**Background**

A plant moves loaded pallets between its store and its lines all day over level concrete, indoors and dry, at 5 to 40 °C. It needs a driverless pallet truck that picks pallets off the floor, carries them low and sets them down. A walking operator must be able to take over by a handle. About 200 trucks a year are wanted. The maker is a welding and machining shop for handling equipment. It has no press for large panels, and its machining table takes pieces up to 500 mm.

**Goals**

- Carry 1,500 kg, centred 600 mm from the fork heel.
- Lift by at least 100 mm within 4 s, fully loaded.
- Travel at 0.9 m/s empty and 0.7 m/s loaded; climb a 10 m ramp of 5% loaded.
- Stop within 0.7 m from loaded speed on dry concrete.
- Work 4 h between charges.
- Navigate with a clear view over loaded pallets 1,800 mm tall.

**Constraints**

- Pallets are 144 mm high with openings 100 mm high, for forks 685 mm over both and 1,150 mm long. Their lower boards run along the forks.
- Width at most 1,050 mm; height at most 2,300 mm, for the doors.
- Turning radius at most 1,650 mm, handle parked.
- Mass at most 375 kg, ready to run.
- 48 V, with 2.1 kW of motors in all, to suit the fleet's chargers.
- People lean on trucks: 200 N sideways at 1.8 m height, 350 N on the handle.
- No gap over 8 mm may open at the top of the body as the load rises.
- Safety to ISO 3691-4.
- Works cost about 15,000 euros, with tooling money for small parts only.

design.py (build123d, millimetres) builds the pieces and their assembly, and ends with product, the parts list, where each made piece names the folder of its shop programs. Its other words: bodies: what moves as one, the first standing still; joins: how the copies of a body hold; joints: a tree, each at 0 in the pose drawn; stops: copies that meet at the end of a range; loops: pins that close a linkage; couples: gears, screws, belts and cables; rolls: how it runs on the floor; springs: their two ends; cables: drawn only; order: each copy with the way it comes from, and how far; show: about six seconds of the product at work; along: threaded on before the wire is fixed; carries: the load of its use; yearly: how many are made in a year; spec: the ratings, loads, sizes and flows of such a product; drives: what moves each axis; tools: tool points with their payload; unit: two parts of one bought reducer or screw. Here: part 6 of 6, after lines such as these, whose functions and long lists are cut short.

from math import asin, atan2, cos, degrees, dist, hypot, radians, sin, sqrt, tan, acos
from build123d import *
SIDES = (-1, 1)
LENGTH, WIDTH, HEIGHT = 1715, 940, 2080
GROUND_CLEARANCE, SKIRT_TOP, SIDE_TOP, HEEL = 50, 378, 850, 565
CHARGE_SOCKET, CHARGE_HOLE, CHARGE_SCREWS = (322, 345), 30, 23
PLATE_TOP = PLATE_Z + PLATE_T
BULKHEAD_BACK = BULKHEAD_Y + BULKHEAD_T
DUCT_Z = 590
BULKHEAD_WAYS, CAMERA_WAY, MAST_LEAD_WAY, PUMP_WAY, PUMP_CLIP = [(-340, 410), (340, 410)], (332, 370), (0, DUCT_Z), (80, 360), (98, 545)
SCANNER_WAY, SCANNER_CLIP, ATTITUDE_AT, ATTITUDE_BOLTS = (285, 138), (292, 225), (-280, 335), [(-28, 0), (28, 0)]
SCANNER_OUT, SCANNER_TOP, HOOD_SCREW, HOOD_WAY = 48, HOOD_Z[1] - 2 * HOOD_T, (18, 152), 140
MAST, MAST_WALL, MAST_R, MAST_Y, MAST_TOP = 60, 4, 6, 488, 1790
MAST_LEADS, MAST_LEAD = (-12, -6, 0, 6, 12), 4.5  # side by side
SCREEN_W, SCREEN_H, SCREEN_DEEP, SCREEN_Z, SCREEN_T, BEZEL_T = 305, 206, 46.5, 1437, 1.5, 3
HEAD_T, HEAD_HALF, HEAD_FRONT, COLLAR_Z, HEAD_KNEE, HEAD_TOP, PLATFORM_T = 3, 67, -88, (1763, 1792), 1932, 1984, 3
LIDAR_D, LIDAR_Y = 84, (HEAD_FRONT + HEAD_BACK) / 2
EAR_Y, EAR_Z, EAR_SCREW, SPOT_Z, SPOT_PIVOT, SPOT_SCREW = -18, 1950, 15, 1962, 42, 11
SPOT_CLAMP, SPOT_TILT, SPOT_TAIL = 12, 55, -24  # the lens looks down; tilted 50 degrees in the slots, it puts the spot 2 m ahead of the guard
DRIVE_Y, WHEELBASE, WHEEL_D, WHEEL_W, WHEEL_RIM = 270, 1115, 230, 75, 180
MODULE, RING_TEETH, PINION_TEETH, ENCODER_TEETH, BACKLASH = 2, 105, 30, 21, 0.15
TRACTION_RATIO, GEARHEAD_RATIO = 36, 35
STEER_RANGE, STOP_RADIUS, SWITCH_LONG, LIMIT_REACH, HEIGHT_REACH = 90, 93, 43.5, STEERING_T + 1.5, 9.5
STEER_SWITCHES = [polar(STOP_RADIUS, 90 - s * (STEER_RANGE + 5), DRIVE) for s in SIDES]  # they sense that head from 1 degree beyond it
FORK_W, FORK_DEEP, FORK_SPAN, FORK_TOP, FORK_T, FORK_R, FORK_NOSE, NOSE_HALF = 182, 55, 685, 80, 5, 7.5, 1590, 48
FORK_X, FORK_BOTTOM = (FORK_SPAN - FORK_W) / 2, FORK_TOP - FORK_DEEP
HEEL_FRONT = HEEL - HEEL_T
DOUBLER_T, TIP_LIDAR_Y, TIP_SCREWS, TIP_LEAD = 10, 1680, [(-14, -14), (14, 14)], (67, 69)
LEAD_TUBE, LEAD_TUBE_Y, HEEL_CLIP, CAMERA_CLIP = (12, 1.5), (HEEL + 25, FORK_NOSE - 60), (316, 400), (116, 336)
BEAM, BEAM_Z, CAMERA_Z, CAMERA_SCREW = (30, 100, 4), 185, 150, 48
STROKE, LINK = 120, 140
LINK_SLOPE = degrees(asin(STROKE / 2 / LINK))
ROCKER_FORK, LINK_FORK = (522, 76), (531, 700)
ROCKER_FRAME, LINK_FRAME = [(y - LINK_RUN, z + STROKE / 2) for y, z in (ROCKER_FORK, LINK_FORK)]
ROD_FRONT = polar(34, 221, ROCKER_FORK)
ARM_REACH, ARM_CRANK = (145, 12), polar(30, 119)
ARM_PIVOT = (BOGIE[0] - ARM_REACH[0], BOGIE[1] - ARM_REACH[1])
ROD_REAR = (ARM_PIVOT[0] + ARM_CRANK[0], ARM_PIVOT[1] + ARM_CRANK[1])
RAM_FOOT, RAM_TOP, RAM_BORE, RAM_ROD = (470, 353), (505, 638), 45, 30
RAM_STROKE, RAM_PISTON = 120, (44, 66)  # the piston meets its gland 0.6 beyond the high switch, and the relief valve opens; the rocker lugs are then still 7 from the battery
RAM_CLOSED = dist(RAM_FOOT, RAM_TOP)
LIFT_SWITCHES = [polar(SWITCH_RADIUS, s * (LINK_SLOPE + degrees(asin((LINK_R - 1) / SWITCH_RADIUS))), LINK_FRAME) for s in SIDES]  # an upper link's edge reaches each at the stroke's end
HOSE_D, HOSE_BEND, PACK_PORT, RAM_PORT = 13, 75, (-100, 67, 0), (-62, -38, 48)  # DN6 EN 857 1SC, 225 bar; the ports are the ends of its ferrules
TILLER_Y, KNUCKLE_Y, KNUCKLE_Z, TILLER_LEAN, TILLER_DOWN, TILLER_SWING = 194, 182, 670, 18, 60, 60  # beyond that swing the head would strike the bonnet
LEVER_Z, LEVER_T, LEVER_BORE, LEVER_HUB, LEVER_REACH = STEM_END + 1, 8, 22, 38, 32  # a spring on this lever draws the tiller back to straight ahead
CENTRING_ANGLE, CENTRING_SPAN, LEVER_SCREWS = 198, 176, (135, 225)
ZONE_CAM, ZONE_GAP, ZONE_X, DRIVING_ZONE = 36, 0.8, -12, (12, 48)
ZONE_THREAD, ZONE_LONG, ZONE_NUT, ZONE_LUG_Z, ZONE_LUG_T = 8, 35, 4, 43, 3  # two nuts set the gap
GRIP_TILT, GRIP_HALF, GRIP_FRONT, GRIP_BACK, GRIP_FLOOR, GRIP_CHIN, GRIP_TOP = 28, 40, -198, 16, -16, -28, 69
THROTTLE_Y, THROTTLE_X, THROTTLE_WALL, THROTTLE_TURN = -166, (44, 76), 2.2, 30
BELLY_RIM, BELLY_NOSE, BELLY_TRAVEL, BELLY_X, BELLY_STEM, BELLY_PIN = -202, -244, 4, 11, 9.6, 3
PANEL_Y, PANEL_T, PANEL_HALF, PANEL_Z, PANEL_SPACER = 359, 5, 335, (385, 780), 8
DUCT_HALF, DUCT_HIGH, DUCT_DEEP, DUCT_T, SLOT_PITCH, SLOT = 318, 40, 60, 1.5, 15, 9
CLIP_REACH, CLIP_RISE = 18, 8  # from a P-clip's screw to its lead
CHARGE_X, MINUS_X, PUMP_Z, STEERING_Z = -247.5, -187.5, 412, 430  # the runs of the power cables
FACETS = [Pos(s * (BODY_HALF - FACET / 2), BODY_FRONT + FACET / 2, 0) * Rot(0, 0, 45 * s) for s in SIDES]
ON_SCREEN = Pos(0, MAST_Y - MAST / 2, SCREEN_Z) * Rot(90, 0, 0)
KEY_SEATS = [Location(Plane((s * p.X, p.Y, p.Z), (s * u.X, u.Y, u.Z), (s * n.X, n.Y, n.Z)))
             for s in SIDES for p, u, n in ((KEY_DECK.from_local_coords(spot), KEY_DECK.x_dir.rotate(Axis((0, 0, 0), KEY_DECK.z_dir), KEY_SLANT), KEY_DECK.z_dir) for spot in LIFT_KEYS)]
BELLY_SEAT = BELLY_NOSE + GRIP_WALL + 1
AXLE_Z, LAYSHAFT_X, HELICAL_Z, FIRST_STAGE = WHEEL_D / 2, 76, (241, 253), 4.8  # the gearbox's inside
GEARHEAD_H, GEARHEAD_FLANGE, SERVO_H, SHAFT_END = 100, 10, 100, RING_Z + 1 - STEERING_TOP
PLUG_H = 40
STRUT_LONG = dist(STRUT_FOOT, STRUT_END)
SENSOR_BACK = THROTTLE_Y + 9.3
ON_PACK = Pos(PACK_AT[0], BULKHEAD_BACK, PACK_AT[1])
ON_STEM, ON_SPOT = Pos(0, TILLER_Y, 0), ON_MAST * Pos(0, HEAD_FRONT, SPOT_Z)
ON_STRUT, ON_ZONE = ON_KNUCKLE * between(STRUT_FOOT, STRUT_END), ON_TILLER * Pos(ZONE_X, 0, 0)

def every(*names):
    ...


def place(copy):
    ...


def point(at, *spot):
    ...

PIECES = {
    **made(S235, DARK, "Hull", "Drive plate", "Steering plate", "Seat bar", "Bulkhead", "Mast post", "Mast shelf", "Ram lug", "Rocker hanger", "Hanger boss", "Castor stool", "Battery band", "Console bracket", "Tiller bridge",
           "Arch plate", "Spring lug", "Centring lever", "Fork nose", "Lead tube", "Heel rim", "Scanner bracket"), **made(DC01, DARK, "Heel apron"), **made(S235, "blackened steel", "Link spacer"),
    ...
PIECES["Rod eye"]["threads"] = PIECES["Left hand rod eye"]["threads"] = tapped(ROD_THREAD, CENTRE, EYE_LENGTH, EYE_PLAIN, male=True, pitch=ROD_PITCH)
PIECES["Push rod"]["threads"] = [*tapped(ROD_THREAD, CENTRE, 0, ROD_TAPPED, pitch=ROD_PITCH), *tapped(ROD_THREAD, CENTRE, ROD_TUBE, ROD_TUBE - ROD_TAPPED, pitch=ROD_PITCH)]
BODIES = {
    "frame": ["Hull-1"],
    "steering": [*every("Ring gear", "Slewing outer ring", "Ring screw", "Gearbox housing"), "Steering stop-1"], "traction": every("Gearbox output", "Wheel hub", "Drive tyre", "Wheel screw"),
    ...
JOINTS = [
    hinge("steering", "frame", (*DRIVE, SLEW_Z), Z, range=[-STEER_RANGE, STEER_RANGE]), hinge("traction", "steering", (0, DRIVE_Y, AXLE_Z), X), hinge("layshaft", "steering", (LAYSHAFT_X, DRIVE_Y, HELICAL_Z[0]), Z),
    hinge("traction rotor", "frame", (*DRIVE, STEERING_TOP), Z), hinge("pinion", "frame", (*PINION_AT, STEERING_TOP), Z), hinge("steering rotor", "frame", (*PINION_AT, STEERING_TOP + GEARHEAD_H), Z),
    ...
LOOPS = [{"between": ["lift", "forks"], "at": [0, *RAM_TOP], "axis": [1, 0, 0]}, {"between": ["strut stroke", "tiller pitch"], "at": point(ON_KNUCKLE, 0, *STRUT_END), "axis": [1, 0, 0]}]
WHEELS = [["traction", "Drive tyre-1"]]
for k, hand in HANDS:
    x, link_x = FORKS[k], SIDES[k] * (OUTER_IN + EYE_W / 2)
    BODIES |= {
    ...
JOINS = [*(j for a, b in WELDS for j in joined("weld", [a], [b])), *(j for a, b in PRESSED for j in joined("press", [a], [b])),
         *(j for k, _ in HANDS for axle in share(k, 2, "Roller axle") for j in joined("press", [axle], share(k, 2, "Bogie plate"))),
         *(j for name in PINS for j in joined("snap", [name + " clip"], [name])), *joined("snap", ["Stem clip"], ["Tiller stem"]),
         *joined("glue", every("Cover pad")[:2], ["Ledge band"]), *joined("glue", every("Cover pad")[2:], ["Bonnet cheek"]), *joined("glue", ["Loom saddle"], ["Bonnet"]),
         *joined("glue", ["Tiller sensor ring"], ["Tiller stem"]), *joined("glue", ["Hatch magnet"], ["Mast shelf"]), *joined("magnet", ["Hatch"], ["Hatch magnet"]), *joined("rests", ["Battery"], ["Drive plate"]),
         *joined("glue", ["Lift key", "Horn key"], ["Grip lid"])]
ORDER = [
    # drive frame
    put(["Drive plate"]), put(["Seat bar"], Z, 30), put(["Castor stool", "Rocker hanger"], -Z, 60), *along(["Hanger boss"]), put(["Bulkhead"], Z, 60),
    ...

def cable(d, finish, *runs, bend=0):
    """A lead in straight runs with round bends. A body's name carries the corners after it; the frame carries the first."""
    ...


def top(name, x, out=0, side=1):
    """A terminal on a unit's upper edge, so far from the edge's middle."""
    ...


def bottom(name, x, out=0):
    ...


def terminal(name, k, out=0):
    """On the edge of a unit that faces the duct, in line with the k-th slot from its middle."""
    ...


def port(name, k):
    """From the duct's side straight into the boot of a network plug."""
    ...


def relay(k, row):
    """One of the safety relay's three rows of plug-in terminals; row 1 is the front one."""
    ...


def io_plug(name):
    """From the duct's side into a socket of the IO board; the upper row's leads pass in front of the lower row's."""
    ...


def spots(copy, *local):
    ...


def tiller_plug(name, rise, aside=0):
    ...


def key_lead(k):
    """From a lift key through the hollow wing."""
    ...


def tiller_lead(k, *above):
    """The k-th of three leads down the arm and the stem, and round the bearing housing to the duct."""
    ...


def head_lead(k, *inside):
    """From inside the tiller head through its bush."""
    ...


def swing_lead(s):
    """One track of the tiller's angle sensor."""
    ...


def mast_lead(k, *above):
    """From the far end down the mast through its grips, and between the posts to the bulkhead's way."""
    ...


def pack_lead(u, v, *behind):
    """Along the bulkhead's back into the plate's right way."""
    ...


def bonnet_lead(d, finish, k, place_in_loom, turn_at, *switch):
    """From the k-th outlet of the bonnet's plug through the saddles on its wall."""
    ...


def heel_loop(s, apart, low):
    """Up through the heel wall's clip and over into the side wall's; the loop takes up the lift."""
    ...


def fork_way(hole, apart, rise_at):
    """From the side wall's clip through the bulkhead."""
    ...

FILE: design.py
def tip_lead(s):
    x, z = s * (FORK_X + TIP_LEAD[0]), TIP_LEAD[1]
    return ["forks", (s * (FORK_X + 10), TIP_LIDAR_Y - 19, z), (s * (FORK_X + 10), TIP_LIDAR_Y - 50, z), (x, LEAD_TUBE_Y[1] + 30, z), (x, HEEL_FRONT - 38, z), (x, HEEL_FRONT - 26, 205),
            *heel_loop(s, 2.4, 270), *fork_way(BULKHEAD_WAYS[s > 0], 2.4, 345)]


def scanner_lead(s):
    facet, (x, y), clip = FACETS[s > 0], SCANNER_WAY, s * (SCANNER_CLIP[0] + CLIP_REACH)
    inside, z = point(facet, 0, 20, HOOD_WAY), PLATE_TOP + CLIP_RISE
    return [point(facet, 0, 28 - SCANNER_OUT, HOOD_WAY), inside, (*inside[:2], 200), (s * x, y, 260), (s * x, y, z + 14), (clip, SCANNER_CLIP[1] - 25, z), (clip, SCANNER_CLIP[1] + 45, z), (s * (DUCT_HALF + 12), 305, 520)]


def battery_lead(x, *below):
    return [(x, 405, 863), (x, 360, 863), *below]


PLUS, MINUS, POWER, SIGNAL, DATA, SAFETY = "#b3261e rubber", "black rubber", "#d9731a rubber", "#7c7f83 rubber", "#2f8a57 rubber", "#d8b51c rubber"
ON_CLIPS, HOSE_X = PANEL_Y - CLIP_RISE, RAM_PORT[0] - 3 - HOSE_BEND
LANES = [(PANEL_Y - DUCT_DEEP + 5 + 4.5 * column, DUCT_Z + 4.5 * row) for column in range(10) for row in range(-2, 3)]  # in the duct, from its lid inward

# Rails: 48 V from the battery, 80 A fuse, isolator and contactor, 16 mm2 cores, to the distribution block (70 A peak), which fuses each branch;
#   48 V from the charging socket, 2 x 2.5 mm2, through a 15 A fuse next to the battery's plug (the charger gives 12 A);
#   24 V 8 A from the converter, which is fed through a 10 A fuse ahead of the contactor, to computer, switch, IO board, safety relay and the logic of both drives;
#   5 V 0.5 A on each board. No rail is joined to the frame.
# Traction motor (22 A, 55 A peak) and its encoder: traction drive, 3 x 6 mm2 and a signal lead. Its brake: 24 V through two contacts of the safety relay.
# Steering motor (10 A, 26 A peak), its encoder and the absolute encoder (24 V and CAN): steering drive, 3 x 2.5 mm2 and two signal leads.
# Pump motor (24 A): distribution block and start solenoid, 2 x 4 mm2. Solenoid, lowering valve, lamps and sounder: outputs of the IO board.
# Fork height switches, the tiller angle's first track and the green button's start contact: inputs of the IO board. Drives, boards, battery and attitude sensor: CAN.
# Each CAN socket of the two boards has a TVS array. On the IO board the supply's lead ends in a JST VH plug, the two CAN leads in PH, and the others in XH; like plugs have like pins.
# Both throttle tracks, the belly switch's 5 V output and the keys: tiller board. Top lidar, camera and touch panel: Ethernet switch, which also feeds them. The computer's fins cool it.
# Safety relay, inputs, all hard-wired, in ferrules: mode selector, both stop buttons, the green button's reset contact, the four low lidars (which it feeds), belly switch,
#   the throttle's direction switches, zone sensor, the tiller angle's second track, the absolute encoder's second channel, both steering limits, the charging socket's interlock,
#   the computer's watchdog, the traction encoder's speed and the contactor's mirror contact. Outputs: safe torque off of both drives, brake, contactor coil, lowering valve.
# Mode: the selector's two contacts must differ. A change stops the truck until it is reset, and automatic also asks for a code on the touch panel.
#   Automatic: the tiller is parked; the brake is off while the fields are clear and the watchdog runs. Pulling the tiller into its driving zone, or the belly button, latches a stop.
#   Manual: 0.6 m/s at most, and the brake is off only in the driving zone, with a direction switch closed. The field on the walker's side is cut back to pass his legs.
#   The belly button then overrides the throttle: the drive brakes and runs forks first, away from him, at 0.3 m/s while it is pressed, for 2 s at most. The relay trips on any other motion.
#   In neither mode does it free the brake or the drives with the charger plugged in.
# Lift: before a run without a load, the computer pumps for 0.6 s from the low switch, so the forks travel about 23 mm up.
# Steering: the relay picks the fields by speed, direction and steering angle, with side fields and 0.4 m/s at most beyond 20 degrees (the guard then sweeps at 0.5 m/s).
#   It trips at a limit switch, if the encoder's channels or the tiller's tracks differ or leave their range, or, in manual, if the wheel stays 10 degrees off the tiller's demand.
# Stopping: a trip cuts torque and the brake's current at once. The brake gives 1.57 kN at the tyre, under the 1.79 kN that it grips with, laden and forks first, at a friction of 0.6;
#   that holds 1,840 kg on 5% (0.9 kN), and stops it in 0.38 m from 0.8 m/s and 0.59 m from 1.0 m/s. With 0.2 s of delay and a friction of only 0.4 these are 0.61 and 0.90 m.
#   The protective fields are 0.7 and 1.0 m, whatever the load. Slopes are taken at 0.5 m/s with the 0.7 m field (0.5 m to stop).
DUCTED = [  # each from its far end to the duct, and from the duct on
    (4.5, SIGNAL, head_lead(0, *tiller_plug("trunk", 24)[::-1]), io_plug("tiller")),  # tiller head
    (4, SAFETY, head_lead(1, *spots("Grip shell-1", (0, SENSOR_BACK, 17), (0, -135, 17), (0, -100, 30))), relay(-4, 1)),  # belly and direction switches
    (3, SAFETY, tiller_lead(2, *spots("Zone sensor-1", (0, 0, ZONE_LONG), (0, 0, ZONE_LONG + 7)), *spots("Tiller arm-1", (ZONE_X - 3, 14, 102), (14, 14, 102))), relay(-3, 1)),  # zone sensor
    (4, SIGNAL, swing_lead(1), io_plug("swing")),  # tiller angle, first track
    (4, SAFETY, swing_lead(-1), relay(-2, -1)),  # tiller angle, second track
    (4, SAFETY, [*spots("Limit switch-1", (0, 0, SWITCH_LONG - LIMIT_REACH)), (*STEER_SWITCHES[0], 440), (-97.5, 305, 510)], relay(-4, -1)),  # left steering limit
    (4, SAFETY, [*spots("Limit switch-2", (0, 0, SWITCH_LONG - LIMIT_REACH)), (*STEER_SWITCHES[1], 480), (97.5, 308, 540)], relay(-3, -1)),  # right steering limit
    (4, SAFETY, [*spots("Steering encoder-1", (10, -8, 48), (10, -8, 95)), (-112.5, 305, 510)], relay(-1, -1)),  # absolute encoder, second channel
    (4, SAFETY, [(51.5, DRIVE_Y, 444), (72, DRIVE_Y, 444), (82.5, 310, 480)], relay(-2, 1)),  # brake
    (4, SIGNAL, [*spots("Attitude sensor-1", (0, -14, 24)), (ATTITUDE_AT[0], 305, 390), (CHARGE_X, 308, 460)], terminal("Computer", -4)),  # attitude sensor
    (4.5, SAFETY, scanner_lead(-1), relay(-1, 1)),  # left corner lidar
    (4.5, SAFETY, scanner_lead(1), relay(0, 1)),  # right corner lidar
    (4.5, SAFETY, tip_lead(-1), relay(1, 1)),  # left fork tip lidar
    (4.5, SAFETY, tip_lead(1), relay(3, -1)),  # right fork tip lidar
    (4.5, SAFETY, terminal("Bonnet socket", -2), relay(3, 1)),  # both stop buttons and reset
    (MAST_LEAD, SIGNAL, mast_lead(0, *spots("Mast-1", (-HEAD_HALF, EAR_Y, EAR_Z), (-30, EAR_Y, EAR_Z), (-30, EAR_Y, 1880), (MAST_LEADS[0], 0, 1810))), io_plug("left lamp")),  # left side lamp
    (MAST_LEAD, SIGNAL, mast_lead(4, *spots("Mast-1", (HEAD_HALF, EAR_Y, EAR_Z), (30, EAR_Y, EAR_Z), (30, EAR_Y, 1880), (MAST_LEADS[4], 0, 1810))), io_plug("right lamp")),  # right side lamp
    (MAST_LEAD, SIGNAL, mast_lead(3, "spot tilt", point(ON_SPOT, 0, SPOT_TAIL, 0), "frame", *spots("Mast-1", (0, HEAD_FRONT - 4, SPOT_Z), (0, -60, SPOT_Z), (0, -60, 1915), (20, -32, 1860), (MAST_LEADS[3], 0, 1810))),
     io_plug("spot")),  # spot lamp
    (4, SIGNAL, pack_lead(-8, -5, *spots("Height switch-1", (0, 0, SWITCH_LONG - HEIGHT_REACH)), (110, *LIFT_SWITCHES[0]), (120, BULKHEAD_BACK + 9, DUCT_Z - 5)), io_plug("low")),  # forks low
    (4, SIGNAL, pack_lead(-8, 5, *spots("Height switch-2", (0, 0, SWITCH_LONG - HEIGHT_REACH)), (116, *LIFT_SWITCHES[1]), (130, BULKHEAD_BACK + 9, DUCT_Z + 5)), io_plug("high")),  # forks high
    (4, SIGNAL, terminal("Bonnet socket", -1), io_plug("start")),  # start button
    (4, SAFETY, terminal("Bonnet socket", -1, 10), relay(3, 0)),  # mode selector
    (4, SAFETY, [*spots("Charge socket-1", (0, -9, -36), (0, -9, -58)), (-DUCT_HALF - 12, 330, 450)], relay(1, -1)),  # charging interlock
    (4, SIGNAL, terminal("Computer", 5), io_plug("computer")),  # CAN to the IO board
    (4, MINUS, terminal("Converter", -1, 4), io_plug("supply")),  # 24 V to the IO board
    (4, SAFETY, terminal("Contactor", -2), relay(-4, 0)),  # contactor coil and mirror contact
    (4, PLUS, terminal("Contactor", 1), terminal("Converter", -2, 4)),  # converter plus
    (4, MINUS, terminal("Distribution block", -1, 8), terminal("Converter", -2, -4)),  # converter minus
    *((3, MINUS, terminal("Bonnet socket", 1, 6 * s), terminal("Computer", k)) for k, s in zip((-6, -5), SIDES)),  # antennas
    (4, SIGNAL, pack_lead(6, 5, *spots("Pack motor-1", (62, 40, 105)), (262, BULKHEAD_BACK + 9, 635)), io_plug("pump")),  # start solenoid
    (4, SAFETY, pack_lead(6, -5, *spots("Pack manifold-1", (73, 30, 18)), (273, BULKHEAD_BACK + 9, DUCT_Z - 5)), relay(-2, 0)),  # lowering valve
    (4, SIGNAL, relay(-3, 0), io_plug("valve")),  # the valve's output, through a contact of the safety relay
    (4, SIGNAL, terminal("Sounder", -2), io_plug("sounder")),  # sounder
    (4, SIGNAL, terminal("Traction drive", 4), io_plug("drives")),  # CAN to the traction drive
    (4, SIGNAL, terminal("Traction drive", 3), terminal("Steering drive", 0)),  # CAN to the steering drive
    (4.5, SAFETY, terminal("Traction drive", 2), relay(-1, 0)),  # its safe torque off, brake request and encoder speed
    (4, SAFETY, terminal("Steering drive", 1), relay(0, 0)),  # its safe torque off
    (4, DATA, port("Ethernet switch", -2)[::-1], port("Safety relay", 2)),  # tells the computer of the mode, stops and warning fields
    (4, SAFETY, terminal("Computer", 3), relay(1, 0)),  # watchdog
    (4, DATA, port("Computer", 1)[::-1], port("Ethernet switch", -3)),  # computer to switch
    (4, MINUS, terminal("Converter", -1, -4), terminal("Computer", -1)),  # 24 V to the computer
    (4, MINUS, terminal("Converter", 0, -4), terminal("Traction drive", 1)),  # 24 V to the traction drive's logic
    (4, MINUS, terminal("Converter", 1, 4), terminal("Steering drive", 2)),  # 24 V to the steering drive's logic and the absolute encoder
    (4, MINUS, terminal("Converter", 1, -4), relay(0, -1)),  # 24 V to the safety relay and the brake
    (MAST_LEAD, DATA, mast_lead(1, *spots("Mast-1", (0, LIDAR_Y, HEAD_TOP + PLATFORM_T), (0, LIDAR_Y, 1945), (-22, 0, 1890), (-22, 0, 1845), (MAST_LEADS[1], 0, 1810))), port("Ethernet switch", 0)),  # top lidar
    (MAST_LEAD, DATA, mast_lead(2, point(ON_SCREEN, 0, 0, SCREEN_T + 5), (0, MAST_Y, SCREEN_Z)), port("Ethernet switch", 1)),  # touch panel
    (4.5, DATA, ["forks", (56, 545, CAMERA_Z), (90, 545, CAMERA_Z), (90, 522, 178), (90, 522, 294), (100, HEEL_FRONT - 8, CAMERA_CLIP[1] - 18), *heel_loop(1, -2.4, CAMERA_CLIP[1] - 18), *fork_way(CAMERA_WAY, -2.4, 335)],
     port("Ethernet switch", -1)),  # pallet camera
    (4, MINUS, terminal("Converter", 0, 4), terminal("Ethernet switch", 2))]  # 24 V to the switch
CABLES = [
    *(cable(d, finish, *come, (come[-1][0], *lane), (go[0][0], *lane), *go) for (d, finish, come, go), lane in zip(DUCTED, LANES)),
    cable(HOSE_D, MINUS, point(ON_PACK, *PACK_PORT), (60, 445, 530), (-20, 445, 558), (HOSE_X, 445, 558),
          "ram", *spots("Ram barrel-1", (HOSE_X, *RAM_PORT[1:]), RAM_PORT), bend=HOSE_BEND),  # hose, in a loop that takes up the ram's swing
    cable(8, PLUS, *battery_lead(-218, top("Main fuse", -4))),  # battery plus
    cable(8, PLUS, *spots("Main fuse-1", (-16, -28, 18)), *spots("Bonnet socket-1", (32, -13, 18))),  # fuse to the bonnet's socket
    cable(8, PLUS, *terminal("Bonnet socket", 0, -12), *terminal("Contactor", 0, -21)),  # socket to contactor
    cable(8, PLUS, bottom("Contactor", -5, -5), (-290, 333, 425), (-230, 333, 425), bottom("Distribution block", -18, 6)),  # contactor to block
    cable(8, MINUS, *battery_lead(-196, (MINUS_X, ON_CLIPS, 760), *terminal("Distribution block", 2, -12))),  # battery minus
    cable(7, MINUS, *battery_lead(-243, top("Charge fuse", -3))),  # battery to the charging fuse
    cable(7, MINUS, bottom("Charge fuse", -3), (CHARGE_X, ON_CLIPS, 665), (CHARGE_X, ON_CLIPS, 380), (CHARGE_X, *CHARGE_SOCKET), *spots("Charge socket-1", (0, 0, -36))),  # fuse to the charging socket
    cable(4, SIGNAL, *battery_lead(-178, (-178, 360, 810), top("Computer", -80))),  # battery data
    cable(10, MINUS, bottom("Distribution block", 22, 6), (-190, 333, 410), (-118, 333, 410), bottom("Traction drive", -15, 3.5)),  # traction drive supply
    cable(11, POWER, bottom("Traction drive", 31, 2.5), (-72, 334, 385), (-72, DRIVE_Y + 26, 385)),  # traction motor
    cable(5, SIGNAL, (-28, DRIVE_Y, 470), (-62, DRIVE_Y, 470), (-62, 300, 434), (-45, 336.5, 434), bottom("Traction drive", 58)),  # traction encoder
    cable(9, MINUS, bottom("Distribution block", -8, -12), (-220, ON_CLIPS, PUMP_Z), (0, ON_CLIPS, PUMP_Z), (PUMP_WAY[0], 335, PUMP_WAY[1]), (PUMP_WAY[0], 410, PUMP_WAY[1]),
          (PUMP_WAY[0], BULKHEAD_BACK + CLIP_RISE, 520), (PUMP_WAY[0], BULKHEAD_BACK + CLIP_RISE, 725), (262, 440, 725), *spots("Pack motor-1", (62, 62, 152))),  # pump motor
    cable(7, MINUS, bottom("Distribution block", 12, -12), (-200, ON_CLIPS, STEERING_Z), (122, ON_CLIPS, STEERING_Z)),  # steering drive supply
    cable(8, POWER, *spots("Steering stator-1", (0, 42, GEARHEAD_H + 52), (0, 78, GEARHEAD_H + 52)), (135, 275, 365), (135, 341.5, 365), bottom("Steering drive", -45)),  # steering motor
    cable(5, SIGNAL, *spots("Steering stator-1", (0, 42, GEARHEAD_H + 82), (0, 90, GEARHEAD_H + 82)), (152, 295, 376), (152, 341.5, 376), bottom("Steering drive", -28)),  # steering motor encoder
    cable(5, SIGNAL, *spots("Steering encoder-1", (0, 0, 48), (0, 0, 68)), (-160, 230, 383), (-160, 350, 345), (166, 350, 345), bottom("Steering drive", -14)),  # absolute encoder
    bonnet_lead(8, PLUS, 0, (5, 4.5), -95, *spots("Isolator contacts-1", (-55, 12, -34), (-22, 12, -34))),  # to the isolator
    bonnet_lead(8, PLUS, 1.3, (5, -4.5), -85, *spots("Isolator contacts-1", (-48, -12, -40), (-22, -12, -40))),  # from the isolator
    bonnet_lead(4, SAFETY, 2.5, (-2, 8), -165, *spots("Mode contacts-1", (-34, 0, -34), (-15, 0, -34))),  # mode selector
    bonnet_lead(4, SIGNAL, 3.3, (-3, 3), 50, *spots("Start contacts-1", (-40, 0, -34), (-15, 0, -34))),  # start and reset
    bonnet_lead(4, SAFETY, 4.1, (-3, -3), 215, *spots("Stop contacts-2", (-40, 0, -34), (-15, 0, -34))),  # right stop button
    bonnet_lead(3, MINUS, 4.9, (-2, -8), 228, (242, 400, 800), (242, 487, 835), *spots("Antenna-1", (0, 0, -10))),  # antenna
    bonnet_lead(3, MINUS, 5.7, (-8, 0), 250, (255, 400, 800), (293, 487, 835), *spots("Antenna-2", (0, 0, -10))),  # antenna
    cable(4, SAFETY, *spots("Stop contacts-1", (0, -16, -34), (0, -32, -34)), *spots("Bonnet plug-1", (0, 30 + PLUG_H, 26))),  # left stop button
    *(cable(2, SIGNAL, *key_lead(k)) for k in range(len(KEY_SEATS))),  # lift keys
    cable(2, SIGNAL, "tiller pitch", *spots("Horn key-1", (-13, 0, -10), (-13, 0, -34)), *tiller_plug("horn", 18)),  # horn key
    cable(2.5, SIGNAL, "tiller pitch", *spots("Grip shell-1", (2, SENSOR_BACK, 12)), *tiller_plug("throttle", 16)),  # throttle tracks and belly signal
]


def lifting(height):
    """The bogies stay flat on the floor while their arms swing."""
    turn = degrees(asin((height - STROKE / 2) / LINK)) + LINK_SLOPE
    swung = lambda spot: tuple(Vector(ROCKER_FRAME) + (Vector(spot) - Vector(ROCKER_FRAME)).rotate(Axis.Z, turn))[:2]
    shift = lambda spot: tuple(Vector(spot) + Vector(swung(ROCKER_FORK)) - Vector(ROCKER_FORK))[:2]
    (y, z), pivot, crank, rod = swung(ROD_FRONT), shift(ARM_PIVOT), hypot(*ARM_CRANK), dist(ROD_FRONT, ROD_REAR)
    span = dist((y, z), pivot)
    swing = degrees(atan2(ARM_CRANK[1], ARM_CRANK[0]) - atan2(z - pivot[1], y - pivot[0]) + acos((crank**2 + span**2 - rod**2) / (2 * crank * span)))
    return {"move": {"lift": round(dist(RAM_FOOT, shift(RAM_TOP)) - RAM_CLOSED, 3), "left bogie": round(swing, 3), "right bogie": round(swing, 3)}, "seconds": 0.5, "steady": True}


HEIGHTS = range(0, STROKE + 1, 24)
product = {
    "name": "Driverless low-lift pallet truck, 1.5 t", "yearly": 200, "pieces": PIECES, "bodies": BODIES, "joins": JOINS, "joints": JOINTS, "loops": LOOPS, "cables": CABLES, "order": ORDER,
    "stops": [{"joint": "tiller swing", "at": s * TILLER_SWING, "between": ["Swing stop-1", "Tiller bridge-1"]} for s in SIDES]
             + [{"joint": "tiller pitch", "at": angle, "between": ["Tiller arm-1", "Pitch stop-1"]} for angle in (0, TILLER_DOWN)]
             + [{"joint": "lift", "at": travel, "between": ["Ram rod-1", "Ram barrel-1"]} for travel in (0, RAM_STROKE)]
             + [{"joint": "throttle", "at": s * THROTTLE_TURN, "between": ["Throttle shaft-1", shell]} for s, shell in zip(SIDES, ("Grip shell-1", "Grip lid-1"))]
             + [{"joint": "spot tilt", "at": angle, "between": ["Spot pivot-2", "Spot bracket-1"]} for angle in (0, SPOT_TILT)]
             + [{"joint": "belly button", "at": travel, "between": [copy, "Grip shell-1"]} for travel, copy in ((0, "Belly pin-1"), (BELLY_TRAVEL, "Belly button-1"))],
    "couples": [{"follows": "pinion", "drive": "steering", "ratio": -RING_TEETH / PINION_TEETH, "between": ["Steering pinion-1", "Ring gear-1"]},
                {"follows": "encoder", "drive": "steering", "ratio": -RING_TEETH / ENCODER_TEETH, "between": ["Encoder gear-1", "Ring gear-1"]},
                {"follows": "steering rotor", "drive": "pinion", "ratio": GEARHEAD_RATIO, "between": ["Steering rotor-1", "Gearhead shaft-1"], "unit": True},
                {"follows": "layshaft", "drive": "traction", "ratio": -TRACTION_RATIO / FIRST_STAGE, "between": ["Gearbox layshaft-1", "Gearbox output-1"], "unit": True},
                {"follows": "traction rotor", "drive": "layshaft", "ratio": -FIRST_STAGE, "between": ["Gearbox input-1", "Gearbox layshaft-1"], "unit": True}],
    "springs": [{"copy": copy, "from": ["belly button", point(place(copy), 0, 0, 0)], "to": ["tiller pitch", point(place(copy), 0, 0, GRIP_FRONT - BELLY_SEAT)]} for copy in every("Belly spring")]
               + [{"copy": "Centring spring-1", "from": ["tiller swing", point(place("Centring spring-1"), 0, 0, 0)], "to": ["frame", point(place("Centring spring-1"), CENTRING_SPAN - LEVER_REACH, 0, 0)]}]
               + [{"copy": "Strut rod-1", "from": ["tiller swing", point(ON_STRUT, 0, 0, 0)], "to": ["tiller pitch", point(ON_STRUT, 0, 0, STRUT_LONG)]}],
    "rolls": {"along": [0, 1, 0], "wheels": WHEELS, "driven_by": "traction"},
    "drives": [{"joint": "traction", "by": ["Traction stator-1", "Traction rotor-1"], "rated": 93, "peak": 230, "speed": 500, "brake": True, "with": "steering"},
               {"joint": "steering", "by": ["Steering stator-1", "Steering rotor-1"], "rated": 130, "peak": 320, "speed": 147},
               {"joint": "lift", "by": ["Ram barrel-1", "Ram rod-1"], "rated": 17500, "peak": 22000, "speed": 40, "brake": True}],  # 110 and 140 bar; its brake is the check valve
    "tools": [{"on": "Fork-1", "at": [0, HEEL + 600, FORK_TOP], "payload_kg": 1500}],
    "carries": [{"on": every("Fork"), "newtons": 14700}],
    "show": [{"move": {"traction": -300}, "seconds": 1.3}, *map(lifting, HEIGHTS[1:]), {"move": {"traction": 0}, "seconds": 1.3}, {"move": {"steering": 60, "tiller swing": 40, "tiller pitch": 40}, "seconds": 0.8},
             {"move": {"steering": 0, "tiller swing": 0, "tiller pitch": 0}, "seconds": 0.8}, *map(lifting, HEIGHTS[-2::-1])],
    "spec": {"size": [None, WIDTH, HEIGHT], "grams": 332000, "volts": 48, "watts": 2100}}  # 1715 long from guard to fork tips; the tiller head overhangs the guard
